We want to build a four-axis swing arm loader for press shops. Our customers still have people carrying stampings by hand from one press to the next, which is slow and puts hands near dies. The machine stands on the floor between the presses, lifts a part out of one die, swings round, reaches in and sets it down in the next. Parts weigh up to 5 kg and are held from above. Plan on 150 machines a year.

The middle of the part has to get at least 1,300 mm from the machine's centre. Dies take the part 900 to 1,100 mm above the floor, and it must rise 50 mm to clear them. With the ram up there is only 200 mm free above the part, and that holds for the outer 500 mm of the reach. The next press can be up to 140 degrees round to either side, and the part may need turning 90 degrees either way. Speeds are 500 mm/s lift, 225 deg/s swing, 2,000 mm/s reach and 360 deg/s wrist. The part should land within ±0.1 mm every time. Customers make their own grippers, so the tool face must be ISO 9409-1-50-4-M6, but ship it with a working one.

The floor space is 650 x 1,000 mm, cables aside, and the loader should weigh under 260 kg without the operator's stand, because it comes off the lorry on a hoist. Sites have single-phase 220 V, 2.3 kW for us, and 6 bar air. Expect oil mist and metal slivers. It works inside a fence, has to stop with the press and the gate, and needs a separate operator's stand that can be moved about.

**Design reasoning**

**What the press line asks of the arm**

1. **Worst case: 5 kg at full reach and full swing speed.** 225 deg/s is 3.93 rad/s. With the part's middle at 1,475 mm, it pulls outward with 5 × 1.475 × 3.93² = 114 N. I estimate the turning inertia at 17.9 kg m², still to be tested.

**Which axis stands on which**

2. **The column lifts, and the swing rides on top.** A turntable at the floor would also have to turn the column and the lift drive. With the swing on top, the column's bellows only folds and never twists.
3. **Reach is a slide.** A jointed arm with two 650 mm links would cover 1,300 mm. With the part drawn in to 1,025 mm, as far as the slide draws it, its elbow stands √(650² − 512²) = 400 mm to one side, among the presses. The slide stays on one line, at the price of a tail 400 mm behind the axis.
4. **The wrist motor stays off the tip.** Motor and gearhead stand 193 mm above the arm. At the tip, with 112 mm from cup lips to arm top, that makes 305 mm, and the die gives 200. The motor sits 696 mm back and drives the wrist by a belt inside the arm.

**Lifting about 70 kg**

5. **A 750 W servo, a 1:1 belt and a 25 × 10 ball screw.** 3,000 rpm × 10 mm gives 500 mm/s. Force is 2.39 N m × 2π / 0.010 m = 1,500 N before losses, and I rate it at 1,300 N. The estimated 70 kg weighs 690 N. The 3.2 N m motor brake holds about 2,000 N.
6. **A steel frame carries the loads, and the cabinet only covers it and holds the electrics.** A 20 mm upright with two welded ribs stands on a 20 mm base plate. Rail and screw seats are milled in one set-up after welding. A shim ground at assembly puts the nut on the screw's axis.

**Swinging 160 degrees each way with cables**

7. **A hollow 80:1 strain wave reducer.** Cables pass through a 30 mm liner on the axis and only twist, where an outside loop would sweep past the presses. The 750 W motor hangs inside the 150 × 200 mm column, 60 mm off the axis. It could give 2.39 × 80 = 191 N m, so the reducer's 118 N m sets the rating. Full speed then takes 3.93 × 17.9 / 118 = 0.60 s.
8. **A sacrificial stop pin at 165 degrees.** Full speed carries ½ × 17.9 × 3.93² = 138 J. A soft S355 pin takes this by bending, to be tested, and is then replaced.

**Reaching without a heavy arm**

9. **An extruded beam with a size 20 rail on each side.** A 4:1 gearhead and a 160 mm/turn pulley give 2,000 mm/s. Rated force is 190 N, which moves an estimated 18 kg at 10.5 m/s². Reaching speed and stopping again takes 2² / 10.5 = 0.38 m of the 0.45 m stroke.
10. **The arm is a 76 × 44 × 3 mm aluminium tube.** Its weakest section is the opening for the wrist drive, where little more than the side walls is left. The part's 49 N at 1.0 m gives about 17 MPa there. Tool, arm, the swing's side pull and fatigue come on top, to be worked out before release. The part sags an estimated 1.7 mm with the tube taken as closed. That is constant for a given part and can be taught out.

**Holding the part straight**

11. **A 50:1 gearhead and an 8 mm pitch steel-cord belt.** Swinging with the wrist square to the arm asks 5 × 1.17 × 0.305 × 3.93² = 27.6 N m. The tool brings it to an estimated 32 N m, which is exactly the gearhead's rating. Two belt runs at 750 N load the drive shaft with 1,500 N, so a second bearing below the pulley takes about two thirds.
12. **Suction cups on adjustable arms.** An ejector on the arm makes vacuum from the site's air. The four fitted 80 mm cups hold an estimated 992 N. Four of 23 mm would hold 82 N, enough for light parts only, and go on the same holders.

**Stopping with the press, gate and operator**

13. **Two stop channels** run through the stop button, gate and press. The drives brake first, the swing in 0.4 s at 3.93 × 17.9 / 0.4 = 176 N m, within the reducer's 304 N m peak. After 0.5 s the contactors, safe torque off and lift brake drop.
14. **The stand rolls on three castors** and has a 10 mm steel foot. The stop button takes 22 N to press, and I allow 100 N for a hand that strikes it. With the castors 182 mm out and centred on the post, the stand would tip backward at about 34 N. So they stand 265 mm out, on a foot set 80 mm back, which keeps it from the operator's feet. The stand's estimated 240 N acts 162 mm ahead of the rear wheels, and the push passes 353 mm from them, so it tips at 240 × 0.162 / 0.353 = 110 N.

**Making 150 a year**

- Plates and covers are laser-cut, then bent, drilled or milled. No press or casting tools are needed.
- Column and frame are welded first, and their seats machined afterwards.
- Bearing housings and end blocks are milled from aluminium 6061-T6.
- The beam earns an extrusion die, at 0.625 m × 150 = 94 m a year. Its rail seats are milled.
- Shafts are turned from C45, with ground bearing seats.
- Bought: servos, drives, gearheads, reducer, ball screw, rails, belts, bellows, drag chains, switchgear and pneumatics.

**Cables and hoses**

- From the cabinet those for the arm run through a hanging chain into the column, up through the reducer, and by an outer chain to a junction box on the arm.
- The air regulator hangs outside, away from the electrics.

**Assembly and service**

1. Bolt up feet, base and upright. Fit rails, screw and lift motor.
2. Bolt on the column, grind the nut shim, and lower the swing drive in from above.
3. Slide on the electrical box from behind and the shell from the front. Fit the bellows.
4. Add the swing block, draw the head's cables through it, then add the beam with its carriage, then the arm with its wrist, then the tool.
5. Lay the other cables, and test earthing and the stop circuit.

The swing motor comes out through a window in the column, and the lift motor through the cabinet top. One nipple greases the whole lift.

**Check against the brief**

- 5 kg: to be tested at full reach and full swing speed, where the wrist runs at its rating, and past it while the swing speeds up or brakes, and the reach drive works above its rated force, within its 450 N peak. The cups hold it by estimate on dry sheet: 49 N with a safety factor of 2 is 98 N, already over the 82 N of 23 mm cups. Swinging asks (49 + 114 / 0.5) × 2 = 554 N at a friction of 0.5. Speeding up the swing adds 5 × 1.475 × 118 / 17.9 = 49 N sideways, which makes it (49 + √(114² + 49²) / 0.5) × 2 = 594 N. A stop in 0.4 s adds 72 N instead, √(114² + 72²) = 135 N in all, and asks 637 N. The fitted 80 mm cups hold some 82 × (80 / 23)² = 992 N. **Missed on oily parts**: at a handbook friction of 0.1 they ask (49 + 135 / 0.1) × 2 = 2,800 N. Cups for oily sheet must be found that reach 135 / (992 / 2 − 49) = 0.30, and be tested.
- Reach 1,300 mm: met with the wrist straight, 1,475 mm. **Missed with the wrist turned 90 degrees**, where it is √(1,170² + 305²) = 1,209 mm. Splitting the turn, 45 degrees at each press, gives 1,402 mm, if the dies let the tool in askew, which the buyer must say.
- Part level 900 to 1,100 mm plus 50: met, 873 to 1,173 mm with the foot bars on the floor.
- 200 mm opening: met with the wrist up to 45 degrees from straight. The tip with its hose and filter is 129 mm high, or 179 mm when lifted 50.
- Swing 140 degrees: met, 160. Part turn 90 degrees: met, 140 with this tool, which would meet the beam at about 146.
- Speeds: met by the ratios at 3,000 rpm: lift and reach as above, swing 3,000 × 6 / 80 = 225 deg/s, wrist 3,000 × 6 / 50 = 360 deg/s.
- ±0.1 mm: **missed at the cups** if the wrist arrives from both sides. The gearhead's 8 arcmin over 305 mm is 0.7 mm. The reach gearhead's 8 arcmin add 0.06 mm at its 25 mm pulley radius. Arriving always from one side may cure it, to be tested. The wrist must get a strain wave gearhead all the same, rated well above 32 N m and with next to no play, but wider and heavier. The belt's own play stays, and on pulleys of 28 mm radius it may be 0.1 × 28 / 305 = 0.009 mm at most, so landing must be tested with the new gearhead too. The swing must also repeat within 0.1 / 1,475 rad, or 14 arcseconds, to be tested.
- Tool face: met. The 63 mm outside, four M6 on 50 mm, the 6 mm dowel and the standard's 31.5 mm centring recess are there. The recess is 7 mm deep, and a 9 mm flange would keep only 2 mm above it, so the spindle's flange is 16 mm thick.
- Floor space: met, 544 × 871 mm of 650 × 1,000. Mass: met at an estimated 230 kg of 260, to be weighed.
- Supply: to be tested. The motors' ratings alone total 2.3 kW, and losses and the 24 V supply come on top, though the axes seldom all work at full load together. When they do, the controller must speed up lift and swing more gently, but to their full speeds, to stay within 2.3 kW. The air regulator, for 0.5 to 8 bar, suits 6 bar.
- Oil mist: **missed**. Slivers: to be tested. The bellows and two filter mats are meant to keep slivers out of the cabinet, but the fan draws fine oil mist through the mats to the drives, so a heat exchanger must replace both, with their openings closed. The beam's rails lie open and rely on their wipers, and need covers if those let slivers in.
- Stop functions, the stand's stability on its wider foot and how the loader hangs from lifting eyes in its two ribs: to be tested.

One weak spot must go: the lift brake acts through the belt, so a broken belt lets the column drop. A second spring-applied brake must hold the ball screw itself, where room for it has to be found, and a sensor on the screw must set it when the belt breaks, as the motor's encoder wouldn't notice. The model below still lacks this brake with its sensor, the wrist's strain wave gearhead, the heat exchanger and the cups for oily sheet, and can't be released without them.

Another weak spot stays open: at full reach and swing speed, the outward pull of part, arm and tool can pass the reach drive's rated 190 N for the length of a swing. The rms force over a working cycle must be worked out, and a larger motor fitted if it passes 190 N.

design.py (build123d, millimetres) builds the pieces and their assembly, and ends with product, the parts list, where each made piece names the folder of its shop programs. Its other words: bodies: what moves as one, the first standing still; joins: how the copies of a body hold; joints: a tree, each at 0 in the pose drawn; stops: copies that meet at the end of a range; couples: gears, screws, belts and cables; cables: drawn only; order: each copy with the way it comes from, and how far; show: about six seconds of the product at work; slings: cloth or cord fast to two bodies; yearly: how many are made in a year; spec: the ratings, loads, sizes and flows of such a product; drives: what moves each axis; tools: tool points with their payload; unit: two parts of one bought reducer or screw; tolerances: datums, sizes and fits that matter, by piece. Part 1 of 6:

FILE: design.py
"""Four-axis swing arm press loader for 5 kg: lift, swing, reach and wrist, with its operator pedestal."""
import functools
import math
from collections import defaultdict, namedtuple

from build123d import *


UP, DOWN, RIGHT, LEFT = Vector(0, 0, 1), Vector(0, 0, -1), Vector(1, 0, 0), Vector(-1, 0, 0)
BACK, FRONT = Vector(0, 1, 0), Vector(0, -1, 0)
SIDES = (1, -1)

# ---- Axes: the origin lies on the floor under the swing axis
LIFT_TRAVEL, SWING_RANGE, REACH_TRAVEL, WRIST_RANGE = 300, 160, 450, 140
SWING_POSE, WRIST_POSE = 18, 10
OVERRUN = 5  # from each end of a slide's travel to its buffer
PRESS, SEAT_FIT, PILOT_PLAY = 0.02, 0.01, 0.03  # a hole under its dowel or bearing, a shaft over its bearing, a bore over its pilot
EDGE_BREAK = 0.3  # on cut edges that a hand meets
REACH_RATIO, SWING_RATIO, WRIST_RATIO, SCREW_LEAD = 4, 80, 50, 10

# ---- Feet and base
TIMBER_W, TIMBER_L, TIMBER_H, TIMBER_X, FOOT_Y = 40, 635, 88, 249, 97
FOOT_W, FOOT_L, FOOT_T, FOOT_X = 100, 360, 15, 218
ANCHOR_Y, JACK_Y = 160, 100
RISER, RISER_BOLTS = 35, (-140, 0, 140)
RISER_X = FOOT_X - FOOT_W / 2 + RISER / 2
BASE_Z, BASE_T, BASE_W, FRAME_REAR = TIMBER_H + FOOT_T + RISER, 20, 410, 296
BASE_TOP = BASE_Z + BASE_T

# ---- Cabinet
CAB_W, CAB_FRONT, CAB_SEAM, CAB_REAR, CAB_R = 420, -230, 287, 620, 80
CAB_Z, CAB_H, SHEET, THIN = 134, 636, 2, 1.5
CAB_TOP, CAB_MID = CAB_Z + CAB_H, CAB_Z + CAB_H / 2
SEAM_SCREW_Y, SEAM_SCREWS = 275, [CAB_MID + 105 * (k - 2.5) for k in range(6)]
SLOT_W, SLOT_Y, SEAM_GAP = 188, 108, 0.5
INFILL_SCREWS = [(s * 76, y) for s in SIDES for y in (170, 262)]
TOP_SCREWS = [(s * 162, SEAM_SCREW_Y) for s in SIDES]
SKIRT_SCREW_X, EYE_Y = 120, 219
PARTITION_Y, PARTITION_LIP, PARTITION_TOP_LIP = 300, 38, 50
DOOR_FRAME, DOOR_GAP, DOOR_DEEP, DOOR_PIVOT = 20, 2, 20, 9
DOOR_W, DOOR_H = CAB_W - 2 * (DOOR_FRAME + DOOR_GAP), CAB_H - 2 * (DOOR_FRAME + DOOR_GAP)
HINGE_X, HINGE_Y = DOOR_W / 2 - DOOR_PIVOT, CAB_REAR - DOOR_PIVOT
BREAKER_AT, LAMP_AT, PLUG_AT, LATCH_AT = (-129, 195), (-49, 195), (28, 195), (142, 0)
FAN_Y, FAN_Z, OUTLET_Z, FAN_PITCH = 455, 245, 640, 105
Socket = namedtuple("Socket", "d y z rating")  # no plug fits another's socket
SOCKETS = {"Mains": Socket(28, 380, 170, "3 poles, 250 V 20 A"), "Press": Socket(24, 380, 220, "10 poles, 24 V 5 A"),
           "Console": Socket(20, 330, 195, "9 poles, 24 V 5 A"), "Gate": Socket(16, 330, 245, "4 poles, 24 V 5 A")}
REGULATOR_Y, REGULATOR_Z, AIR_WAY, AIR_HOLE = 130, 400, (200, 520), 12  # the air is filtered and set outside, and stays out of the electrics' box
GREASE_WAY = 30  # with the column down, the grease gun goes in here

# ---- Lift
COLUMN_W, COLUMN_D, COLUMN_WALL, COLUMN_Z, COLUMN_TOP = 150, 200, 4, 222, 813
SADDLE_W, SADDLE_T, SADDLE_H, SPACER_T, SEAT_DEEP = 270, 15, 248, 25, 1
LIFT_RAIL_X, LIFT_RAIL_L, LIFT_ROWS = 108, 596, 180
Rail = namedtuple("Rail", "w h waist screw hole head sink top gap wide body steel long along across deep")
RAIL_25 = Rail(23, 22, 16.6, 6, 7, 11, 9, 40, 5.5, 48, 48, 58, 84, 35, 35, 8)  # HGH25CA
RAIL_20 = Rail(20, 17.5, 14.6, 5, 6, 9.5, 8.5, 30, 4.6, 63, 42, 50.5, 77.5, 40, 53, 10)  # HGW20CC
RAIL_PITCH = 60
LARGE_BUMPER, SMALL_BUMPER = (25, 20, 6, 10), (15, 25, 4, 6)  # diameter, height, stud and its length
SADDLE_Y, SADDLE_MID = COLUMN_D / 2 + SADDLE_T - SEAT_DEEP, BASE_TOP + LARGE_BUMPER[1] + OVERRUN + SADDLE_H / 2
UPRIGHT_W, UPRIGHT_T, UPRIGHT_H, RIB_D = 280, 20, 598, 96
UPRIGHT_Y = SADDLE_Y + SPACER_T + RAIL_25.top - SEAT_DEEP
UPRIGHT_MID, FRAME_TOP = UPRIGHT_Y + UPRIGHT_T / 2, BASE_TOP + UPRIGHT_H
SUPPORT_AXIS, SCREW_Z, SCREW_L = 34, 250, 440
SCREW_Y, NUT_Z = UPRIGHT_Y + SEAT_DEEP - SUPPORT_AXIS, 284
NUT_HOUSING_W, NUT_HOUSING_D, NUT_HOUSING_H = 116, 57, 50
NUT_SHIM_T = SCREW_Y - NUT_HOUSING_D / 2 - SADDLE_Y
NUT_BOLTS = [(s * 42, NUT_Z + NUT_HOUSING_H / 2 + k * 14) for s in SIDES for k in SIDES]
LIFT_BELT_C, LIFT_BELT_Z, LIFT_POST, MOTOR_PLATE_T = 100, 186, 42, 10
LIFT_MOTOR_Y = SCREW_Y + LIFT_BELT_C
TIE_W, TIE_FRONT, TIE_T = 350, 106, 12
SERVICE_W, SERVICE_Y = 140, 288  # the way down to the lift motor, under the infill
BUFFER_Y = SADDLE_Y + 10
INNER_CHAIN_Y, INNER_CHAIN_R, INNER_CHAIN_Z, INNER_FIXED_Z, INNER_MOVING_Z = -15, 48, 255, 540, 350

# ---- Swing
BELLOWS_W, BELLOWS_D, BELLOWS_H, BELLOWS_FLANGE = 194, 240, 100, 215  # inside, 6 or more clear of the column, whose tube strays by 1.6
PLEATS, PLEAT, CLOTH = 22, 14, 2  # 44 flanks 12 deep are 535 laid flat, and the lift opens them to three quarters of that
HEAD_TOP, HEAD_T, BELLOWS_PLATE_T = CAB_TOP + BELLOWS_H, 38, 3
REDUCER_Z, REDUCER_OUT, REDUCER_IN = 864, 25, -39.5  # size 32 hollow strain wave unit
REDUCER_FLANGE, REDUCER_BODY, REDUCER_FACE, REDUCER_PCD, OUTPUT_PCD, INPUT_PCD = 147, 115, 97, 132, 72, 45
SWING_BELT_C, SWING_BELT_ANGLE, SWING_BELT_Z, SWING_POST = 60, 62, 808.5, 40
SWING_POSTS = [(-20, 76), (-56, -38), (56, -38)]
DOG_R, DOG_ANGLE, DOG_SCREW, SWING_SENSOR_R, SWING_STOP_R = 83, -45, 12, 87, 84
STOP_PIN_D, STOP_PIN_FOOT, STOP_PIN_FREE, STOP_PIN_TOP = 18, 20, 45, 886
STOP_SLEEVE, STOP_SLEEVE_H, STOP_SLEEVE_GLUE = 26, 10, 0.15  # bonded on the pin's tip
BLOCK_W, BLOCK_Z, BLOCK_H, BLOCK_R, SLIDE_PLATE_T, SLIDE_PLATE_FRONT = 140, 887, 35, 10, 12, -170

# ---- Reach: x and y in the head's frame, which turns with the swing
BEAM_W, BEAM_H, BEAM_FRONT, BEAM_REAR = 62, 80, -293, 332
BEAM_Z = BLOCK_Z + BLOCK_H + SLIDE_PLATE_T
BEAM_MID = BEAM_Z + BEAM_H / 2
END_BLOCK_L, END_PLATE_T, END_SCREW_X, END_SCREW_Z = 60, 6, 25.5, 34
IDLER_Y, DRIVE_Y = BEAM_FRONT - END_BLOCK_L / 2, BEAM_REAR + END_BLOCK_L / 2
REACH_RAIL_FRONT, REACH_RAIL_L, REACH_RAIL_END, REACH_BELT_W = -350, 680, 10, 25
CARRIAGE_Y, CARRIAGE_L, CARRIAGE_T, CHEEK_H, CHEEK_Z, REACH_BLOCKS = 224, 152, 12, 80, 937, 81
CHEEK_X = BEAM_W / 2 + RAIL_20.top
TRAY_OUT, TRAY_IN, TRAY_FRONT, TRAY_REAR, TRAY_LIP = -135, -34, -279, 106, 22
CHAIN_W, CHAIN_H, CHAIN_END_L, CHAIN_PITCH, CHAIN_EYE, CHAIN_SCREW = 47, 28, 24, 27, 8, 12
CHAIN_X, CHAIN_R, CHAIN_BEND_Y, CHAIN_FIXED_Y, CHAIN_MOVING_Y = -104, 64.5, -96, 70, 188
BELT_PITCH, PULLEY_TEETH, SWING_TEETH, PULLEY_W = 5, 32, 36, 20  # HTD 5M

# ---- Arm and wrist
ARM_W, ARM_H, ARM_WALL, ARM_FRONT, ARM_REAR = 76, 44, 3, -761, 301
ARM_Z = CHEEK_Z + CHEEK_H + CARRIAGE_T
ARM_TOP = ARM_Z + ARM_H
WRIST_Y, WRIST_MOTOR_Y, WRIST_MOTOR_TURN = -720, -24, 30
WRIST_TEETH, WRIST_BELT_W, WRIST_PULLEY_W, PULLEY_BOSS = 22, 20, 23, 0.8  # HTD 8M: 11 teeth in mesh bear 1600 N, or 45 N m
JUNCTION_W, JUNCTION_L, JUNCTION_H, JUNCTION_Y = 120, 193, 80, 201.5
MOUNT_L, MOUNT_T, MOUNT_SINK = 106, 14, 7
SWITCH_Y, EJECTOR_Y, HOSE_CLIP_Y, FILTER_Y, TEE_AT, HOSE = -170, -205, -482, -636, (20, -290, 22), 6

# ---- Tool: x and y from the wrist axis
FLANGE_D, FLANGE_T, FLANGE_PCD, FLANGE_Z = 63, 16, 50, 1012  # ISO 9409-1-50-4-M6
CENTRING_D, CENTRING_DEEP = 31.5, 7  # H7 recess for a gripper's boss; the flange keeps 9 above it
TOOL_W, TOOL_L, TOOL_T, TOOL_Z = 70, 167, 12, 1006
CROSS_W, CROSS_L, CROSS_T, CROSS_Y = 110, 65, 10, -137.5
BAR_W, BAR_T, BAR_L, BAR_X = 20, 10, 285, 45
CUP_ROWS, CUP_X, CUP_ARM_L, CUP_ARM_T, CUP_LIP_Z = (-241, -370), 108, 90, 8, 961

# ---- Pedestal
STAND_AT, STAND_TURN, STAND_R, STAND_CORNER, STAND_T, STAND_BACK, CASTOR_H, CASTOR_R = (-480, -157), 20, 270, 45, 10, 80, 63, 265
POST, POST_WALL, POST_R = 75, 5, 7.5  # foot and post weigh enough to stand a push of 110 N on the stop button, with the castors trailing inward
CONSOLE_W, CONSOLE_L, CONSOLE_H, CONSOLE_TILT, CONSOLE_Y, CONSOLE_Z = 256, 176, 44, 30, 16, 944
SCREEN_X, STOP_AT = 18, (-105, 45)

HEAD = Rot(0, 0, SWING_POSE)
TOOL = HEAD * Pos(0, WRIST_Y) * Rot(0, 0, WRIST_POSE)
STAND = Pos(*STAND_AT) * Rot(0, 0, STAND_TURN)
CONSOLE = STAND * Pos(0, CONSOLE_Y, CONSOLE_Z) * Rot(CONSOLE_TILT, 0, 0)

STEEL, SHEET_STEEL, ALLOY, EXTRUSION = "mild steel S235", "steel DC01", "aluminium 6061-T6", "aluminium 6063-T6"
WHITE, GREY, BLACK, ANODISED, DYED = "#eceeee paint", "grey paint", "black paint", "aluminium", "#24262a anodised"

# ======================================================================== Features

PITCH = {3: 0.5, 4: 0.7, 5: 0.8, 6: 1, 8: 1.25, 10: 1.5, 12: 1.75, 16: 2}
CLEARANCE = {3: 3.4, 4: 4.5, 5: 5.5, 6: 6.6, 8: 9, 10: 11, 12: 13.5}
COUNTERBORE = {3: 6, 4: 7.5, 5: 9, 6: 11, 8: 14, 10: 18}
CLINCH_HOLE, RIVET_HOLE, RIVET_LENGTH = {3: 4.2, 4: 5.4}, {3: 5, 4: 6, 5: 7}, {3: 9, 4: 10.5, 5: 12}
Holes = namedtuple("Holes", "kind d way depth points sink pitch", defaults=(0, 0))


def tapped(m, way, depth, points, pitch=None):
    return Holes("tapped", m, way, depth, points, 0, pitch or PITCH[m])


def tapped_through(m, way, depth, points, pitch=None):
    return Holes("tapped through", m, way, depth, points, 0, pitch or PITCH[m])


def clear(m, way, depth, points, sink=0):
    """Through holes for screws of size m, counterbored by sink."""
    return Holes("clear", m, way, depth, points, sink)


def countersunk(m, way, depth, points):
    return Holes("countersunk", m, way, depth, points)


def plain(d, way, depth, points):
    return Holes("plain", d, way, depth, points)


def reamed(d, way, depth, points):
    return Holes("reamed", d, way, depth, points)


def clinched(m, way, depth, points):
    """Holes in sheet, each with a self-clinching nut at its far end."""
    return Holes("clinched", m, way, depth, points)


def riveted(m, way, depth, points):
    """Holes in a tube's wall, each with a flush rivet nut."""
    return Holes("riveted", m, way, depth, points)


def hole_size(h):
    return {"clear": CLEARANCE, "countersunk": CLEARANCE, "clinched": CLINCH_HOLE, "riveted": RIVET_HOLE}.get(h.kind, {}).get(h.d, h.d)


def countersink(h):
    return 2.24 * h.d if h.kind == "countersunk" else hole_size(h) + 1 if h.kind == "riveted" else 0


def circle(pcd, count, z, start=0, centre=(0, 0)):
    turns = [math.radians(start + 360 * k / count) for k in range(count)]
    return [(centre[0] + pcd / 2 * math.cos(t), centre[1] + pcd / 2 * math.sin(t), z) for t in turns]


def corners(x, y, z):
    return [(s * x, k * y, z) for s in SIDES for k in SIDES]


def level(points, z):
    return [(p[0], p[1], z) for p in points]


def frame(origin, z, x=None):
    return Location(Plane(origin=origin, x_dir=x, z_dir=z))


def block(x0, x1, y0, y1, z0, z1, mode=Mode.ADD):
    with Locations(((x0 + x1) / 2, (y0 + y1) / 2, (z0 + z1) / 2)):
        Box(abs(x1 - x0), abs(y1 - y0), abs(z1 - z0), mode=mode)


def rods(d, way, length, points, mode=Mode.ADD):
    with Locations(*[frame(p, way) for p in points]):
        Cylinder(d / 2, length, align=(Align.CENTER, Align.CENTER, Align.MIN), mode=mode)


def disc(d, z0, z1, mode=Mode.ADD, at=(0, 0)):
    rods(d, UP, z1 - z0, [(*at, z0)], mode)


def hexagon(across, z0, z1, mode=Mode.ADD):
    with BuildSketch(Plane.XY.offset(z0)) as section:
        RegularPolygon(across / 2, 6, major_radius=False)
    extrude(section.sketch, amount=z1 - z0, mode=mode)


def outline(points, plane=Plane.XY):
    """A sketch through the points (x, y) or (x, y, corner radius)."""
    with BuildSketch(plane) as shape:
        Polygon(*[p[:2] for p in points], align=None)
        for p in points:
            if len(p) > 2 and p[2]:
                fillet(shape.vertices().sort_by_distance(p[:2])[0], p[2])
    return shape.sketch


def rectangle(x0, x1, y0, y1, r=0):
    return [(x0, y0, r), (x1, y0, r), (x1, y1, r), (x0, y1, r)]


def slab(points, z0, z1, mode=Mode.ADD, plane=Plane.XY):
    extrude(outline(points, plane.offset(z0)), amount=z1 - z0, dir=plane.z_dir, mode=mode)


def slots(length, width, angle, points, depth, z=0):
    with BuildSketch(Plane.XY.offset(z)) as shape:
        with Locations(*[p[:2] for p in points]):
            SlotOverall(length, width, rotation=angle)
    extrude(shape.sketch, amount=depth, mode=Mode.SUBTRACT)


def turned(profile, mode=Mode.ADD):
    """Revolves the points (radius, z) about z."""
    revolve(outline(profile, Plane.XZ), Axis.Z, mode=mode)


def flange(root, out, rise, width, height, t, r=None):
    """A bent flange. root: the middle of the edge where the flat ends, on the outer face; height: over the outer face."""
    r = r or t
    bend = r + t
    with BuildSketch(Plane(origin=root, x_dir=out, z_dir=out.cross(rise))) as section:
        with BuildLine():
            CenterArc((0, bend), bend, -90, 90)
            Polyline((bend, bend), (bend, height), (r, height), (r, bend))
            CenterArc((0, bend), r, -90, 90)
            Line((0, t), (0, 0))
        make_face()
    extrude(section.sketch, amount=width / 2, both=True)


def drill(holes):
    for h in holes.values():
        rods(hole_size(h), h.way, h.depth, h.points, Mode.SUBTRACT)
        if h.kind == "tapped":  # the tap drill goes three pitches further
            rods(h.d - h.pitch, h.way, h.depth + 3 * h.pitch, h.points, Mode.SUBTRACT)
        if h.sink:
            rods(COUNTERBORE[h.d], h.way, h.sink, h.points, Mode.SUBTRACT)
        if countersink(h):
            with Locations(*[frame(p, h.way) for p in h.points]):
                Cone(countersink(h) / 2, h.d / 2, (countersink(h) - h.d) / 2, align=(Align.CENTER, Align.CENTER, Align.MIN), mode=Mode.SUBTRACT)


def lead_in(part, d, z, size=0.5):
    """Chamfers the round edges of that diameter that lie level at z."""
    chamfer([e for e in part.edges().filter_by(GeomType.CIRCLE) if abs(e.radius - d / 2) < 1e-3 and abs(e.arc_center.Z - z) < 1e-3 and abs(e.normal().Z) > 0.99], size)


def break_edges(panel, t, size, *seams):
    """Chamfers the cut edges of a panel t thick; a size of 0 leaves it as cut. Round holes stay square, and so do the weld seams, which lie in those planes."""
    cut_faces = [f for f in panel.faces() if f.area < t * f.outer_wire().length / 2]
    edges = ShapeList(e for f in cut_faces for e in f.edges() if e.length > t + 0.01 and not e.is_closed)
    free = [e for e in edges if not any(all(seam.contains(e @ u) for u in (0, 0.5, 1)) for seam in seams)]
    if size:
        chamfer(free, size)


# ======================================================================== Parts list

PIECES, AT, BODIES, BODY_OF, PLACE_OF, SET_SCREW_OF, NUTS_IN = {}, defaultdict(list), defaultdict(list), {}, {}, {}, defaultdict(list)


def threads_of(holes):
    return [{"male": False, "d": h.d, "pitch": h.pitch, "from": list(p), "to": list(Vector(p) + h.way * h.depth)} for h in (holes or {}).values() if h.pitch for p in h.points]


def thread(male, d, pitch, z0, z1):
    return {"male": male, "d": d, "pitch": pitch, "from": [0, 0, z0], "to": [0, 0, z1]}


def put(name, body, *places):
    for place in places:
        AT[name].append(place)
        BODIES[body].append(f"{name}-{len(AT[name])}")
        BODY_OF[BODIES[body][-1]], PLACE_OF[BODIES[body][-1]] = body, place


def made(name, material, finish, holes, body, *places):
    PIECES[name] = {"folder": name.lower().replace(" ", "_"), "material": material, "finish": finish, "threads": threads_of(holes)}
    put(name, body, *places)
    for copy in copies(name):
        for h in (holes or {}).values():
            captive_nuts(copy, h)


def captive_nuts(copy, h):
    body, mouths = BODY_OF[copy], [PLACE_OF[copy] * frame(p, -h.way) for p in h.points]
    if h.kind == "clinched":
        standard(f"Clinch nut M{h.d}", f"CLINCH M{h.d}", body, *[p * frame(DOWN * h.depth, DOWN) for p in mouths], finish="zinc steel")
    elif h.kind == "riveted":
        length = RIVET_LENGTH[h.d]
        bought(f"Rivet nut M{h.d}", f"blind rivet nut M{h.d}, flush head, sheet 1.5-3.5", "steel", "zinc steel", 1, body, *mouths, threads=[thread(False, h.d, PITCH[h.d], -5, -length)])
    else:
        return
    NUTS_IN[copy] += BODIES[body][-len(mouths):]


def bought(name, sold_as, material, finish, grams, body, *places, holes=None, threads=(), **more):
    PIECES[name] = {"bought": sold_as, "material": material, "finish": finish, "grams": grams, "threads": threads_of(holes) + list(threads), **more}
    put(name, body, *places)


def standard(name, sold_as, body, *places, **more):
    PIECES[name] = {"bought": sold_as, **more}
    put(name, body, *places)


def screws(name, sold_as, piece, holes, finish="blackened steel", washer=None):
    """One screw in each of these holes, on every copy of the piece. In frame, drives, head and tool they are set with medium threadlocker."""
    for copy in copies(piece):
        seats = [PLACE_OF[copy] * frame(Vector(p) + holes.way * holes.sink, -holes.way) for p in holes.points]
        if washer:
            standard(washer, f"ISO7089 M{holes.d}", BODY_OF[copy], *seats, finish=finish)
            seats = [seat * Pos(0, 0, WASHERS[holes.d][2]) for seat in seats]
        standard(name, sold_as, BODY_OF[copy], *seats, finish=finish)


def copies(*names):
    return [c for n in names for c in ([n] if n in BODY_OF else [f"{n}-{k + 1}" for k in range(len(AT[n]))])]


def fitted(name, shape):
    return [place * shape for place in AT[name]]


def spot(place, point):
    return (place * Pos(point)).position


def heading(place, way):
    return spot(place, way) - place.position


# ======================================================================== Standard parts

SOCKET_KEY = {3: 2.5, 4: 3, 5: 4, 6: 5, 8: 6, 10: 8, 12: 10}
CAP_HEAD = {3: 5.5, 4: 7, 5: 8.5, 6: 10, 8: 13, 10: 16, 12: 18}
BUTTON_HEAD = {3: 5.7, 4: 7.6, 5: 9.5, 6: 10.5}
WASHERS = {5: (5.3, 10, 1), 6: (6.4, 12, 1.6), 8: (8.4, 16, 1.6)}


@functools.cache
def make_screw(sold_as):
    norm, size = sold_as.split(" M")
    d, length = map(int, size.split("x"))
    r, tip = d / 2, min(0.12 * d, 0.6)
    shank = [(0, -length), (r - tip, -length), (r, tip - length)]
    with BuildPart() as screw:
        if norm == "ISO4762":
            turned(shank + [(r, 0), (CAP_HEAD[d] / 2, 0), (CAP_HEAD[d] / 2, 0.9 * d), (0.45 * CAP_HEAD[d], d), (0, d)])
            hexagon(SOCKET_KEY[d], 0.45 * d, d, Mode.SUBTRACT)
        elif norm == "ISO7380":
            head = BUTTON_HEAD[d] / 2
            turned(shank + [(r, 0), (head, 0), (head, 0.1 * d), (0.8 * head, 0.35 * d), (0.42 * head, 0.55 * d), (0, 0.55 * d)])
            hexagon(0.62 * d, 0.15 * d, 0.55 * d, Mode.SUBTRACT)
        elif norm == "ISO10642":
            turned(shank + [(r, -0.62 * d), (1.12 * d, 0), (0, 0)])
            hexagon(0.62 * d, -0.44 * d, 0, Mode.SUBTRACT)
        else:
            turned(shank + [(r, 0), (0, 0)])
            hexagon(d / 2, -0.39 * length, 0, Mode.SUBTRACT)
    return screw.part


def fasteners(name):
    return fitted(name, make_screw(PIECES[name]["bought"]))


def make_dowel(d, length):
    with BuildPart() as dowel:
        disc(d, 0, length)
        chamfer(dowel.edges().filter_by(GeomType.CIRCLE), d / 10)
    return dowel.part


def make_ring(bore, d, width):
    """A washer, a spacer sleeve, a standoff or a bearing's ring."""
    with BuildPart() as ring:
        disc(d, 0, width)
        disc(bore, 0, width, Mode.SUBTRACT)
    return ring.part


def make_nut(bore, across, height):
    with BuildPart() as nut:
        hexagon(across, 0, height)
        corner = across / math.sqrt(3)
        turned([(bore / 2, 0), (across / 2, 0), (corner, 0.12 * height), (corner, 0.88 * height), (across / 2, height), (bore / 2, height)], Mode.INTERSECT)
    return nut.part


def make_clinch_nut(m, body, height):
    with BuildPart() as nut:
        turned([(m / 2, -0.9), (CLINCH_HOLE[m] / 2, -0.9), (CLINCH_HOLE[m] / 2, 0), (body / 2, 0), (body / 2, height), (m / 2, height)])
    return nut.part


def make_rivet_nut(m):
    r, end = RIVET_HOLE[m] / 2, -RIVET_LENGTH[m]
    with BuildPart() as nut:
        turned([(m / 2, end), (r - 0.3, end), (r, end + 0.3), (r, -0.5), (r + 0.5, 0), (m / 2 + 0.35, 0), (m / 2 + 0.35, -5), (m / 2, -5)])
    return nut.part


def bumper(name, size, shore, body, *places):
    d, height, stud, length = size
    sold_as = f"polyurethane bump stop {d} x {height}, {shore} Shore A, stud M{stud} x {length}"
    bought(name, sold_as, "polyurethane", "black rubber", round(d * d * height / 700), body, *places, threads=[thread(True, stud, PITCH[stud], 0, -length)])


def make_buffer(d, height, stud, length):
    with BuildPart() as buffer:
        disc(d, 0, height)
        fillet(buffer.edges().sort_by(Axis.Z)[-1], 2)
        disc(stud, -length, 0)
    return buffer.part


def rail_section(rail, play):
    w, n, h = rail.w / 2 + play, rail.waist / 2 + play, rail.h
    half = [(w, 0), (w, 0.45 * h), (n, 0.58 * h), (n, 0.68 * h), (w, 0.8 * h), (w, 0.95 * h + play), (w - 0.05 * h, h + play)]
    return half + [(-y, z) for y, z in half[::-1]]


def rail_holes(rail, stations):
    return Holes("clear", rail.screw, DOWN, rail.h, [(x, 0, rail.h) for x in stations], rail.sink)


def make_rail(rail, length, stations, threads=None):
    with BuildPart() as bar:
        slab(rail_section(rail, 0), -length / 2, length / 2, plane=Plane.YZ)
        for d, depth in ((rail.hole, rail.h), (rail.head, rail.sink)):
            rods(d, DOWN, depth, rail_holes(rail, stations).points, Mode.SUBTRACT)
        drill(threads or {})
    return bar.part


NIPPLE_DOWN = 6  # from a carriage's top to its grease nipple


def rail_block_holes(rail):
    return {"top": tapped_through(6, DOWN, rail.deep, corners(rail.along / 2, rail.across / 2, rail.top)),
            "nipple": tapped(6, LEFT, 7.5, [(rail.long / 2, 0, rail.top - NIPPLE_DOWN)])}


def make_rail_block(rail):
    with BuildPart() as carriage:
        block(-rail.steel / 2, rail.steel / 2, -rail.body / 2, rail.body / 2, rail.gap, rail.top)
        block(-rail.steel / 2, rail.steel / 2, -rail.wide / 2, rail.wide / 2, rail.top - 10, rail.top)
        block(-rail.long / 2, rail.long / 2, 0.5 - rail.body / 2, rail.body / 2 - 0.5, rail.gap, rail.top - 1.5)  # end caps with wipers
        for s in SIDES:  # the heads of the caps' screws
            heads = [(s * rail.long / 2, k * (rail.body / 2 - 6), rail.h - 3) for k in SIDES]
            rods(6, RIGHT * s, 1.5, heads)
            rods(2.5, RIGHT * s, 1.5, heads, Mode.SUBTRACT)
        slab(rail_section(rail, 0.15), -rail.long, rail.long, Mode.SUBTRACT, Plane.YZ)
        drill(rail_block_holes(rail))
    return carriage.part


GREASE_NIPPLE_D = 6  # thread, major diameter
GREASE_NIPPLE_DEEP = 5.5  # length of the thread
GREASE_NIPPLE_AF = 7  # hexagon, across flats
GREASE_NIPPLE_BODY = 3  # height of the hexagon
GREASE_NIPPLE_ANGLE = 0  # the head's lean from the thread's axis
GREASE_NIPPLE_Z = 3  # height at which the head's axis leaves the thread's
GREASE_NIPPLE_OUT = 0  # along the head's axis to its foot
GREASE_NIPPLE_HEAD = 6.5  # diameter of the head's bead, which the coupler grips


def make_grease_nipple_nipple():
    lean = math.radians(GREASE_NIPPLE_ANGLE)
    along = (math.sin(lean), 0, math.cos(lean))
    with BuildPart() as nipple:
        Cylinder(GREASE_NIPPLE_D / 2, GREASE_NIPPLE_DEEP, align=(Align.CENTER, Align.CENTER, Align.MAX))
        chamfer(nipple.edges().group_by(Axis.Z)[0], 0.6)
        with BuildSketch():
            RegularPolygon(GREASE_NIPPLE_AF / 2, 6, major_radius=False, rotation=30)  # a flat faces +x
        extrude(amount=GREASE_NIPPLE_BODY)
        with BuildSketch(Plane(origin=(0, 0, GREASE_NIPPLE_Z), x_dir=(along[2], 0, -along[0]), z_dir=(0, -1, 0))):  # half the head
            f = GREASE_NIPPLE_OUT
            Polygon((0, 0), (3, 0), (3, f), (2.45, f + 1.4), (2.45, f + 2.8), (GREASE_NIPPLE_HEAD / 2, f + 3.8), (GREASE_NIPPLE_HEAD / 2, f + 4.9), (1.6, f + 7.5), (0, f + 7.5), align=None)
        revolve(axis=Axis((0, 0, GREASE_NIPPLE_Z), along))
        with Locations(Plane(origin=(0, 0, GREASE_NIPPLE_Z), x_dir=(along[2], 0, -along[0]), z_dir=along).offset(GREASE_NIPPLE_OUT + 7.5)):
            Cylinder(1, 1, mode=Mode.SUBTRACT)
            with Locations((0, 0, -0.9)):
                Sphere(0.9)  # the ball that closes it
        with Locations((0, 0, -GREASE_NIPPLE_DEEP)):
            Cylinder(1.25, GREASE_NIPPLE_DEEP + GREASE_NIPPLE_Z, align=(Align.CENTER, Align.CENTER, Align.MIN), mode=Mode.SUBTRACT)
    return nipple.part


def grease_nipples(body, *places):
    bought("Grease nipple", "grease nipple M6, DIN 71412 A, straight", "zinc steel", "zinc steel", 3.1, body, *places, threads=[thread(True, GREASE_NIPPLE_D, 1, -GREASE_NIPPLE_DEEP, 0)])


def ports(name, holes):
    """The mouths of these holes on every copy of the piece, each with its z pointing out."""
    return [PLACE_OF[copy] * frame(p, -holes.way) for copy in copies(name) for p in holes.points]


GREASE_LINE, LINE_FITTING_L = 4, 12


def make_grease_fitting():
    with BuildPart() as fitting:
        hexagon(8, 0, 4)
        disc(7, 4, 5)
        hexagon(8, 5, LINE_FITTING_L)  # union nut
        disc(GREASE_NIPPLE_D, -GREASE_NIPPLE_DEEP, 0)
        lead_in(fitting, GREASE_NIPPLE_D, -GREASE_NIPPLE_DEEP, 0.6)
        disc(2.5, -GREASE_NIPPLE_DEEP, LINE_FITTING_L, Mode.SUBTRACT)
    return fitting.part


BELT_BACK, BELT_LAND, BELT_TOOTH = 1.17, 0.6, 2
Profile = namedtuple("Profile", "pitch back land tooth rim lip metal density")  # rim and lip: how far a pulley's flange stands over the pitch circle, and its thickness
HTD_5M, HTD_8M = Profile(BELT_PITCH, BELT_BACK, BELT_LAND, BELT_TOOTH, 2, 1.5, "aluminium 6061", 2.7), Profile(8, 1.53, 0.69, 3.38, 1, 1, "steel C45", 7.85)


def pitch_radius(teeth, htd=HTD_5M):
    return teeth * htd.pitch / (2 * math.pi)


def make_belt(teeth, centres, width, htd=HTD_5M):
    """A toothed belt round two equal pulleys, at the origin and at x = centres."""
    r = pitch_radius(teeth, htd)

    def point(s, inward):
        far, s = divmod(s, centres + math.pi * r)
        turn = max(s - centres, 0) / r
        x, y = min(s, centres) + (r - inward) * math.sin(turn), (r - inward) * math.cos(turn)
        return (centres - x, -y) if far else (x, y)

    tooth = [(-0.3, htd.land), (-0.16, htd.land + htd.tooth), (0.16, htd.land + htd.tooth), (0.3, htd.land)]
    inside = [point((k + 0.5 + u) * htd.pitch, h) for k in range(teeth + round(2 * centres / htd.pitch)) for u, h in tooth]
    with BuildPart() as belt:
        with BuildSketch():
            with Locations((centres / 2, 0)):
                SlotCenterToCenter(centres, 2 * (r + htd.back))
            Polygon(*inside[::-1], align=None, mode=Mode.SUBTRACT)
        extrude(amount=width / 2, both=True)
    return belt.part


def key_size(shaft):
    """Width of the DIN 6885 key, and how far its top lies from the axis."""
    return (5, shaft / 2 + 2) if shaft <= 17 else (6, shaft / 2 + 2.5)


def pulley_teeth(teeth, width, phase=0, htd=HTD_5M):
    tip = pitch_radius(teeth, htd) - htd.land - 0.02
    with BuildSketch() as rim:
        Circle(tip)
        with PolarLocations(tip, teeth, start_angle=90 + 180 / teeth + phase):
            SlotOverall(2 * htd.tooth + 0.6, 0.64 * htd.pitch, mode=Mode.SUBTRACT)
    extrude(rim.sketch, amount=width / 2, both=True)


def pulley_flanges(teeth, width, sides=SIDES, htd=HTD_5M):
    for s in sides:
        rods(2 * (pitch_radius(teeth, htd) + htd.rim), DOWN * s, htd.lip, [(0, 0, s * width / 2)])


def keyway(bore, width):
    key, top = key_size(bore)
    block(0, top + 0.3, -key / 2, key / 2, -width, width, Mode.SUBTRACT)


def pulley_holes(teeth, bore, keyed):
    start = key_size(bore)[1] if keyed else bore / 2
    return {"set screw": tapped_through(4, RIGHT, pitch_radius(teeth) - start, [(start, 0, 0)])}


def make_pulley(teeth, bore, width=PULLEY_W, keyed=True, flanged=True):
    """A toothed pulley, bored to order, with a set screw over its keyway."""
    with BuildPart() as pulley:
        pulley_teeth(teeth, width)
        if flanged:
            pulley_flanges(teeth, width)
        disc(bore, -width, width, Mode.SUBTRACT)
        if keyed:
            keyway(bore, width)
        rods(4, RIGHT, pitch_radius(teeth), [(0, 0, 0)], Mode.SUBTRACT)
    return pulley.part


def bored_pulley(name, teeth, bore, body, place, belt, features, holes=None, htd=HTD_5M):
    area = math.pi * ((pitch_radius(teeth, htd) - htd.land - htd.tooth / 2) ** 2 - bore ** 2 / 4)
    bought(name, f"timing pulley HTD {htd.pitch}M, {teeth} teeth, {belt} mm belt, bore {bore}{features}", htd.metal, htd.metal.split()[0], round(area * (belt + 5) * htd.density / 1000), body, place, holes=holes)


def pulley(name, teeth, bore, body, place, belt=15, keyed=True, flanged=True):
    holes = pulley_holes(teeth, bore, keyed)
    bored_pulley(name, teeth, bore, body, place, belt, ", keyway" * keyed + ", no flanges" * (not flanged), holes)
    standard("Pulley set screw", "ISO4026 M4x8", body, place * frame(Vector(holes["set screw"].points[0]) + RIGHT * 8, RIGHT))
    SET_SCREW_OF[name] = BODIES[body][-1]


def belt(name, teeth, centres, width, body, place, kind="endless, glass cords", material="rubber", htd=HTD_5M):
    length = teeth * htd.pitch + 2 * centres
    bought(name, f"timing belt HTD {htd.pitch}M, {width} wide, {length} long, {kind}", material, "black rubber", round(length * width * htd.pitch / 1450), body, place, flexible=True)


Key = namedtuple("Key", "w long deep")
SCREW_KEY, SPINDLE_KEY = Key(5, 18, 3), Key(6, 20, 3.5)


def key_outline(key, plane, z, mode, under=0):
    """A key, or its keyway that is narrower by under; its floor lies on the plane."""
    with BuildSketch(plane) as shape:
        with Locations((0, z)):
            SlotOverall(key.long - under, key.w - under, rotation=90)
    extrude(shape.sketch, amount=key.w, mode=mode)


def make_parallel_key(key):
    with BuildPart() as bar:
        key_outline(key, Plane.XZ, 0, Mode.ADD)
    return bar.part


def parallel_key(name, key, body, place):
    bought(name, f"parallel key DIN 6885 A {key.w} x {key.w} x {key.long}", "steel C45", "bright steel", round(key.w ** 2 * key.long / 140), body, place)


def keyed_shaft(d, z0, z1, key0, key1):
    disc(d, z0, z1)
    key, top = key_size(d)
    block(0, top, -key / 2, key / 2, key0, key1)


Servo = namedtuple("Servo", "frame length pilot pcd screw shaft out")
SERVO_400 = Servo(60, 82, 50, 70, 5, 14, 30)
SERVO_750 = Servo(80, 110, 70, 90, 6, 19, 35)
SERVO_750_BRAKE = SERVO_750._replace(length=145)


def servo_holes(servo):
    return {"flange": clear(servo.screw, UP, 8, circle(servo.pcd, 4, -8, 45))}


def servo_plugs(servo):
    """Where the power cable and the encoder cable leave their plugs, toward the flange."""
    x = servo.frame / 2 + 5
    return Vector(x, 7, 42 - servo.length), Vector(x, -7, 22 - servo.length)


def make_servo_case(servo):
    """The flange's face lies on z = 0, the shaft points up, and the plugs are on +x."""
    a, cap = servo.frame / 2, 15 - servo.length
    b = servo.pcd / 2 / math.sqrt(2) - CAP_HEAD[servo.screw] / 2 - 1
    quarter = [(a - 0.5, -b + 2), (a - 0.5, b - 2), (a - 3, b), (b + 2, b), (b, b + 2), (b, a - 3)]
    fluted = [q for x, y in ((1, 0), (0, 1), (-1, 0), (0, -1)) for q in [(u * x - v * y, u * y + v * x) for u, v in quarter]]
    with BuildPart() as case:
        slab(rectangle(-a, a, -a, a, 3), -8, 0)
        slab(fluted, cap, -8)
        disc(2 * b + 8, cap - 1.5, cap)
        slab([(0.96 * x, 0.96 * y) for x, y in fluted], -servo.length, cap - 1.5)  # encoder cap
        chamfer(case.faces().sort_by(Axis.Z)[0].edges(), 1)
        cap_screws = corners(b - 6, b - 6, -servo.length)
        rods(6.5, UP, 2.5, cap_screws, Mode.SUBTRACT)
        rods(5, UP, 2.5, level(cap_screws, 0.5 - servo.length))
        disc(servo.pilot, 0, 3)
        for plug in servo_plugs(servo):
            block(a - 3, a + 10, plug.Y - 6, plug.Y + 6, plug.Z - 20, plug.Z)
        disc(servo.frame / 2 + 0.6, cap + 9.7, -11.7, Mode.SUBTRACT)
        disc(servo.shaft + 0.2, cap + 2, 3, Mode.SUBTRACT)
        drill(servo_holes(servo))
    return case.part


def make_servo_rotor(servo, keyed):
    with BuildPart() as rotor:
        disc(servo.frame / 2, 25 - servo.length, -12)
        disc(servo.shaft, 18 - servo.length, servo.out)
        lead_in(rotor, servo.shaft, servo.out)
        if keyed:
            keyed_shaft(servo.shaft, 4, servo.out - 1, servo.out - 24, servo.out - 2)
    return rotor.part


def servo(name, size, rating, grams, body, place, rotor_place=None):
    sold_as = f"AC servo motor {size.frame} frame, 220 V {rating}, 3000 rpm, 17-bit multi-turn absolute encoder"
    bought(f"{name} motor", sold_as, "aluminium", "#22262b paint", round(0.8 * grams), body, place)
    bought(f"{name} rotor", sold_as, "steel", "bright steel", round(0.2 * grams), f"{name.lower()} rotor", rotor_place or place)


Gearhead = namedtuple("Gearhead", "front ring neck length square pilot pcd screw keyed")
REACH_GEARHEAD = Gearhead(13, 30, 38, 74, True, 50, 70, 4, True)
WRIST_GEARHEAD = Gearhead(24, 54, 62, 104, False, 40, 52, 5, False)
GEARHEAD_D, GEARHEAD_SHAFT, GEARHEAD_OUT, HUB_SCREW_X, HUB_SCREW_Z = 60, 14, 40, 10.5, 17


def gearhead_holes(gearhead):
    return {"face": tapped_through(gearhead.screw, DOWN, 9, circle(gearhead.pcd, 4, 0, 45)),
            "motor": tapped_through(SERVO_400.screw, UP, 10, circle(SERVO_400.pcd, 4, -gearhead.length, 45))}


def hub_holes(gearhead):
    z = HUB_SCREW_Z - gearhead.length
    return {"screw": clear(4, BACK, 15, [(HUB_SCREW_X, -15, z)], sink=11), "thread": tapped_through(4, BACK, 10, [(HUB_SCREW_X, 0.5, z)])}


def make_gearhead_front(gearhead):
    """The bearing flange; its face lies on z = 0 and the output points up."""
    a = GEARHEAD_D / 2
    with BuildPart() as front:
        disc(GEARHEAD_D - 0.2, -gearhead.front, 0)
        chamfer(front.edges().sort_by(Axis.Z)[0], 1)
        if gearhead.square:
            slab(rectangle(-a, a, -a, a, 3), -9, 0)
        disc(gearhead.pilot, 0, 3)
        disc(17.2, -gearhead.front, 3, Mode.SUBTRACT)
        drill({"face": gearhead_holes(gearhead)["face"]})
    return front.part


def make_gearhead_ring(gearhead):
    with BuildPart() as ring:
        disc(GEARHEAD_D, -gearhead.ring, -gearhead.front)
        chamfer(ring.edges().filter_by(GeomType.CIRCLE), 1)
        disc(44.4, -gearhead.ring, -gearhead.front, Mode.SUBTRACT)
    return ring.part


def make_gearhead_adapter(gearhead):
    a = GEARHEAD_D / 2
    with BuildPart() as adapter:
        slab(rectangle(-a, a, -a, a, 4), -gearhead.length, -gearhead.neck)
        chamfer(adapter.faces().sort_by(Axis.Z)[-1].edges(), 2)
        disc(54, -gearhead.neck, -gearhead.ring)
        disc(34, -gearhead.length, -gearhead.ring, Mode.SUBTRACT)
        rods(8, FRONT, GEARHEAD_D, [(HUB_SCREW_X, 0, HUB_SCREW_Z - gearhead.length)], Mode.SUBTRACT)  # way to the hub's screw
        disc(SERVO_400.pilot + PILOT_PLAY, -gearhead.length, 4 - gearhead.length, Mode.SUBTRACT)
        drill({"motor": gearhead_holes(gearhead)["motor"]})
    return adapter.part


def make_gearhead_output(gearhead):
    """The planet carrier and its shaft."""
    with BuildPart() as output:
        disc(44, 0.2 - gearhead.ring, -gearhead.front - 0.2)
        disc(17, -gearhead.front - 1, 5)
        disc(GEARHEAD_SHAFT, 5, GEARHEAD_OUT)
        lead_in(output, GEARHEAD_SHAFT, GEARHEAD_OUT)
        if gearhead.keyed:
            keyed_shaft(GEARHEAD_SHAFT, 5, GEARHEAD_OUT - 1, GEARHEAD_OUT - 27, GEARHEAD_OUT - 2)
        disc(10.4, -gearhead.ring, 12 - gearhead.ring, Mode.SUBTRACT)
    return output.part


def make_gearhead_input(gearhead):
    """The sun and the clamping hub that takes the motor's shaft."""
    with BuildPart() as hub:
        disc(30, 5 - gearhead.length, -gearhead.ring - 0.2)
        disc(10, -gearhead.ring - 1, 11 - gearhead.ring)
        disc(SERVO_400.shaft, -gearhead.length, SERVO_400.out + 1 - gearhead.length, Mode.SUBTRACT)
        block(0, 15, -0.5, 0.5, -gearhead.length, SERVO_400.out - gearhead.length, Mode.SUBTRACT)
        drill(hub_holes(gearhead))
    return hub.part


def geared_servo(name, gearhead, ratio, grams, body, output, turn):
    """A 400 W servo on its gearhead, both turned by that angle about the output."""
    sold_as = f"planetary gearbox {GEARHEAD_D}, {ratio} to 1, output {GEARHEAD_SHAFT} x {GEARHEAD_OUT}, 8 arcmin, 32 N m, 1.5 kN across the shaft"
    holes, place = gearhead_holes(gearhead), output * Rot(0, 0, turn)
    front = DYED if gearhead.square else "aluminium"
    bought(f"{name} gearhead front", sold_as, "aluminium", front, round(0.17 * grams), body, place, holes={"face": holes["face"]})
    bought(f"{name} gearhead ring", sold_as, "steel", "bright steel", round(0.24 * grams), body, place)
    bought(f"{name} gearhead adapter", sold_as, "aluminium", DYED, round(0.24 * grams), body, place, holes={"motor": holes["motor"]})
    bought(f"{name} gearhead output", sold_as, "steel", "bright steel", round(0.25 * grams), f"{name.lower()} drive", output)
    bought(f"{name} gearhead input", sold_as, "steel", "bright steel", round(0.1 * grams), f"{name.lower()} rotor", place, holes=hub_holes(gearhead))
    screws(f"{name} hub screw", "ISO4762 M4x12", f"{name} gearhead input", hub_holes(gearhead)["screw"])
    servo(name, SERVO_400, "400 W, 1.27 N m", 1200, body, place * Pos(0, 0, -gearhead.length))
    screws(f"{name} motor screw", "ISO4762 M5x16", f"{name} motor", servo_holes(SERVO_400)["flange"])


SENSOR_GAP = 1  # half the sensor's range; its thread and lock nut set it


def barrel_sensor(name, body, face, nut):
    bought(name, "inductive proximity sensor M8, 24 V NPN, 2 mm", "brass", "nickel", 20, body, face, threads=[thread(True, 8, 1, 0, -38)])
    standard(f"{name} nut", "ISO4035 M8x1", body, nut, finish="nickel")


def make_barrel_sensor():
    """An M8 inductive sensor; its face lies on z = 0."""
    with BuildPart() as sensor:
        disc(8, -38, 0)
        disc(6, -45, -38)
    return sensor.part


def chain_stations(radius, fixed, moving):
    """Points on the chain's middle line, each with its outward normal."""
    lower, upper, bend = round(fixed / CHAIN_PITCH), round(moving / CHAIN_PITCH), round(math.pi * radius / CHAIN_PITCH)
    turns = [Vector(-math.sin(math.pi * k / bend), -math.cos(math.pi * k / bend)) for k in range(bend + 1)]
    return ([(Vector(fixed * (1 - k / lower), -radius), turns[0]) for k in range(lower)] + [(n * radius, n) for n in turns]
            + [(Vector(moving * (k + 1) / upper, radius), turns[-1]) for k in range(upper)])


def make_drag_chain(radius, fixed, moving):
    """The bend lies about z, and both runs point along x."""
    stations, h = chain_stations(radius, fixed, moving), CHAIN_H / 2
    links = list(zip(stations, stations[1:]))

    def on(link, share, out):
        (a, m), (b, n) = link
        p = (a + m * out) * (1 - share) + (b + n * out) * share
        return p.X, p.Y

    def edge(out):
        points = [on(link, share, out * deep) for link in links for share, deep in ((0, 0.8), (0.07, 1), (0.93, 1))]
        return points + [on(links[-1], 1, out * 0.8)]

    with BuildPart() as chain:
        with BuildSketch() as bars:
            for link in links:
                Polygon(on(link, 0.12, h), on(link, 0.12, h - 2), on(link, 0.88, h - 2), on(link, 0.88, h), align=None)
                Polygon(on(link, 0.3, 2 - h), on(link, 0.3, -h), on(link, 0.7, -h), on(link, 0.7, 2 - h), align=None)
        extrude(bars.sketch, amount=CHAIN_W / 2 - 3, both=True)
        for side in SIDES:
            slab(edge(h) + edge(-h)[::-1], side * (CHAIN_W / 2 - 3), side * CHAIN_W / 2)
            rods(8, DOWN * side, 1, [(p.X, p.Y, side * CHAIN_W / 2) for p, n in stations[1:-1]], Mode.SUBTRACT)  # pivots
            rods(8.1, DOWN * side, 3, [(x - CHAIN_EYE, y, side * CHAIN_W / 2) for x, y in ((fixed, -radius), (moving, radius))], Mode.SUBTRACT)
    return chain.part


CHAIN_END_HOLES = {"floor": clear(4, FRONT, 2, [(CHAIN_END_L / 2, 2 - CHAIN_H / 2, s * CHAIN_SCREW) for s in SIDES])}


def make_chain_end():
    with BuildPart() as end:
        block(0, CHAIN_END_L, -CHAIN_H / 2, CHAIN_H / 2, -CHAIN_W / 2, CHAIN_W / 2)
        block(0, CHAIN_END_L, 2 - CHAIN_H / 2, CHAIN_H / 2, 3 - CHAIN_W / 2, CHAIN_W / 2 - 3, Mode.SUBTRACT)
        for side in SIDES:  # the first link snaps over these pins
            block(-2 * CHAIN_EYE, 0, -8, 8, side * (CHAIN_W / 2 - 5), side * (CHAIN_W / 2 - 3.05))
            block(0, 4, -8, 8, side * (CHAIN_W / 2 - 5), side * CHAIN_W / 2)
            rods(8, UP * side, 2.6, [(-CHAIN_EYE, 0, side * (CHAIN_W / 2 - 5))])
        drill(CHAIN_END_HOLES)
    return end.part


def drag_chain(name, radius, fixed, moving, bodies, place):
    length = round(fixed + moving + math.pi * radius)
    sold_as = f"nylon drag chain 24 x 41 inside, radius {radius:.0f}, {length} long, with end brackets and their cable ties"
    bought(name, sold_as, "PA6", "black plastic", round(0.65 * length), bodies[0], place, flexible=True)
    bought(f"{name} end", sold_as, "PA6", "black plastic", 12, bodies[0], place * Pos(fixed, -radius))
    put(f"{name} end", bodies[1], place * Pos(moving, radius) * Rot(180, 0, 0))
    screws(f"{name} screw", "ISO7380 M4x6", f"{name} end", CHAIN_END_HOLES["floor"])


# ======================================================================== Feet and frame

TIMBER_HOLES = {"pilots": plain(6.5, DOWN, 62, [(0, s * ANCHOR_Y, TIMBER_H) for s in SIDES])}


def make_timber():
    with BuildPart() as timber:
        block(-TIMBER_W / 2, TIMBER_W / 2, -TIMBER_L / 2, TIMBER_L / 2, 0, TIMBER_H)
        drill(TIMBER_HOLES)
    return timber.part

FOOT_HOLES = {
    "anchors": plain(18, UP, FOOT_T, [(TIMBER_X - FOOT_X, s * ANCHOR_Y, 0) for s in SIDES]),  # for M16 floor anchors
    "jacks": tapped_through(16, UP, FOOT_T, [(TIMBER_X - FOOT_X, s * JACK_Y, 0) for s in SIDES]),  # for levelling screws
    "risers": clear(10, UP, FOOT_T, [(RISER_X - FOOT_X, y, 0) for y in RISER_BOLTS], sink=11)}  # the heads are sunk, and the bar lies flat on the floor


def make_foot_bar():
    with BuildPart() as foot:
        slab(rectangle(-FOOT_W / 2, FOOT_W / 2, -FOOT_L / 2, FOOT_L / 2, 5), 0, FOOT_T)
        drill(FOOT_HOLES)
    return foot.part


RISER_HOLES = {"bolts": clear(10, UP, RISER, [(0, y, 0) for y in RISER_BOLTS])}


def make_riser():
    with BuildPart() as riser:
        block(-RISER / 2, RISER / 2, -FOOT_L / 2, FOOT_L / 2, 0, RISER)
        drill(RISER_HOLES)
    return riser.part


def make_coach_screw():
    with BuildPart() as screw:
        turned([(0, -70), (5, -62), (5, 0), (0, 0)])
        hexagon(17, 0, 7)
    return screw.part


UPRIGHT_BOLT_X, UPRIGHT_DOWEL_X, RIB_BOLT_Y = (-125, -55, 55, 125), (-80, 80), (225, 250)
LIFT_POSTS = [(x, y) for x, y, z in corners(65, 28, 0)]
BOX_BOLTS = [(x, 278) for x in (-140, -30, 30, 140)]
CHAIN_POST_X, CHAIN_POST_W, CHAIN_POST_T, CHAIN_POST_FOOT = COLUMN_W / 2 + 2 * INNER_CHAIN_R + CHAIN_H, 60, 4, 50
CHAIN_POST_BOLTS = [(-32, s * 18) for s in SIDES]
BASE_HOLES = {
    "feet": tapped_through(10, UP, BASE_T, [(s * RISER_X, FOOT_Y + y, 0) for s in SIDES for y in RISER_BOLTS]),
    "upright": clear(10, UP, BASE_T, [(x, UPRIGHT_MID, 0) for x in UPRIGHT_BOLT_X] + [(s * LIFT_RAIL_X, y, 0) for s in SIDES for y in RIB_BOLT_Y]),
    "dowels": reamed(8 - PRESS, UP, BASE_T, [(x, UPRIGHT_MID, 0) for x in UPRIGHT_DOWEL_X]),
    "motor": tapped_through(8, UP, BASE_T, [(x, LIFT_MOTOR_Y + y, 0) for x, y in LIFT_POSTS]),
    "box": tapped_through(8, UP, BASE_T, level(BOX_BOLTS, 0)),
    "buffers": tapped_through(6, UP, BASE_T, [(s * LIFT_RAIL_X, BUFFER_Y, 0) for s in SIDES]),
    "chain post": tapped_through(6, UP, BASE_T, [(CHAIN_POST_X + x, INNER_CHAIN_Y + y, 0) for x, y in CHAIN_POST_BOLTS]),
    "skirt": tapped(4, BACK, 10, [(s * SKIRT_SCREW_X, CAB_FRONT + SHEET, BASE_T / 2) for s in SIDES])}


def make_base_plate():
    x, y = BASE_W / 2, CAB_FRONT + SHEET
    with BuildPart() as plate:
        slab([(-x, y, CAB_R), (x, y, CAB_R), (x, FRAME_REAR), (-x, FRAME_REAR)], 0, BASE_T)
        drill(BASE_HOLES)
    return plate.part


made("Timber", "pine", "pine", None, "base", *[Pos(s * TIMBER_X, FOOT_Y) for s in SIDES])
made("Foot bar", STEEL, BLACK, None, "base", *[Pos(s * FOOT_X, FOOT_Y, TIMBER_H) * Rot(0, 0, 90 - 90 * s) for s in SIDES])
made("Riser", STEEL, BLACK, None, "base", *[Pos(s * RISER_X, FOOT_Y, BASE_Z - RISER) for s in SIDES])
made("Base plate", STEEL, GREY, BASE_HOLES, "base", Pos(0, 0, BASE_Z))
ANCHORS = [Pos(x, FOOT_Y + y, z) for x, y, z in corners(TIMBER_X, ANCHOR_Y, TIMBER_H + FOOT_T)]
bought("Anchor washer", "large washer ISO 7093 M10, 30 x 2.5", "steel", "zinc steel", 12, "base", *ANCHORS)
bought("Coach screw", "coach screw DIN 571 10 x 70", "steel", "zinc steel", 48, "base", *[p * Pos(0, 0, 2.5) for p in ANCHORS], threads=[thread(True, 10, -4.5, -18, -70)])
screws("Foot bolt", "ISO4762 M10x55", "Foot bar", FOOT_HOLES["risers"])
screws("Upright bolt", "ISO4762 M10x35", "Base plate", BASE_HOLES["upright"])
standard("Upright dowel", "ISO2338 8x24", "base", *[Pos(x, UPRIGHT_MID, BASE_TOP - 16) for x in UPRIGHT_DOWEL_X])

LIFT_RAIL_HOLES = [RAIL_PITCH * (k - 4.5) for k in range(10)]
FIXED_SUPPORT_Z, FIXED_SUPPORT_T, FIXED_BOLTS = SCREW_Z - 17.5, 35, (-9.5, 9.5)  # BK20
FREE_SUPPORT_Z, FREE_SUPPORT_T, SUPPORT_BOLT_X = SCREW_Z + SCREW_L + 6, 26, 35  # BF20
LIFT_SENSORS = [(-50, NUT_Z - 2), (-50, NUT_Z + NUT_HOUSING_H + LIFT_TRAVEL + 2)]  # the nut housing trips them 2 past the travel
TIE_BOLT_X, TIE_RIB_Y, BELT_NOTCH = (-130, -50, 50, 130), 270, (70, 42)
SEAT_W, SUPPORT_SEAT_W = RAIL_25.w + 1, 89
UPRIGHT_HOLES = {
    "rails": tapped(6, BACK, 10, [(s * LIFT_RAIL_X, SEAT_DEEP, UPRIGHT_H / 2 + z) for s in SIDES for z in LIFT_RAIL_HOLES]),
    "supports": tapped_through(8, BACK, UPRIGHT_T - SEAT_DEEP, [(s * SUPPORT_BOLT_X, SEAT_DEEP, z - BASE_TOP) for s in SIDES for z in [FREE_SUPPORT_Z] + [FIXED_SUPPORT_Z + k for k in FIXED_BOLTS]]),
    "sensors": tapped_through(8, BACK, UPRIGHT_T, [(x, 0, z - BASE_TOP) for x, z in LIFT_SENSORS], pitch=1),
    "tooling": clear(6, BACK, UPRIGHT_T, [(s * 70, 0, z) for s in SIDES for z in (70, UPRIGHT_H / 2, UPRIGHT_H - 70)]),  # screws through these hold it on the mill
    "base": tapped(10, UP, 19, [(x, UPRIGHT_T / 2, 0) for x in UPRIGHT_BOLT_X]),
    "dowels": reamed(8.05, UP, 12, [(x, UPRIGHT_T / 2, 0) for x in UPRIGHT_DOWEL_X]),
    "tie": tapped(6, DOWN, 12, [(x, UPRIGHT_T / 2, UPRIGHT_H) for x in TIE_BOLT_X])}


def make_upright():
    with BuildPart() as upright:
        block(-UPRIGHT_W / 2, UPRIGHT_W / 2, 0, UPRIGHT_T, 0, UPRIGHT_H)
        slab(rectangle(-BELT_NOTCH[0] / 2, BELT_NOTCH[0] / 2, -10, BELT_NOTCH[1], 8), -UPRIGHT_T, 0, Mode.SUBTRACT, Plane.XZ)
        for s in SIDES:  # rail seats, each with its shoulder inboard
            block(s * (LIFT_RAIL_X - RAIL_25.w / 2), s * (LIFT_RAIL_X - RAIL_25.w / 2 + SEAT_W), 0, SEAT_DEEP, 0, UPRIGHT_H, Mode.SUBTRACT)
        block(-SUPPORT_SEAT_W / 2, SUPPORT_SEAT_W / 2, 0, SEAT_DEEP, 0, UPRIGHT_H, Mode.SUBTRACT)  # seat of the screw's supports
        drill(UPRIGHT_HOLES)
    return upright.part


RIB_Y, RIB_WINDOW_Z = UPRIGHT_Y + UPRIGHT_T, 400
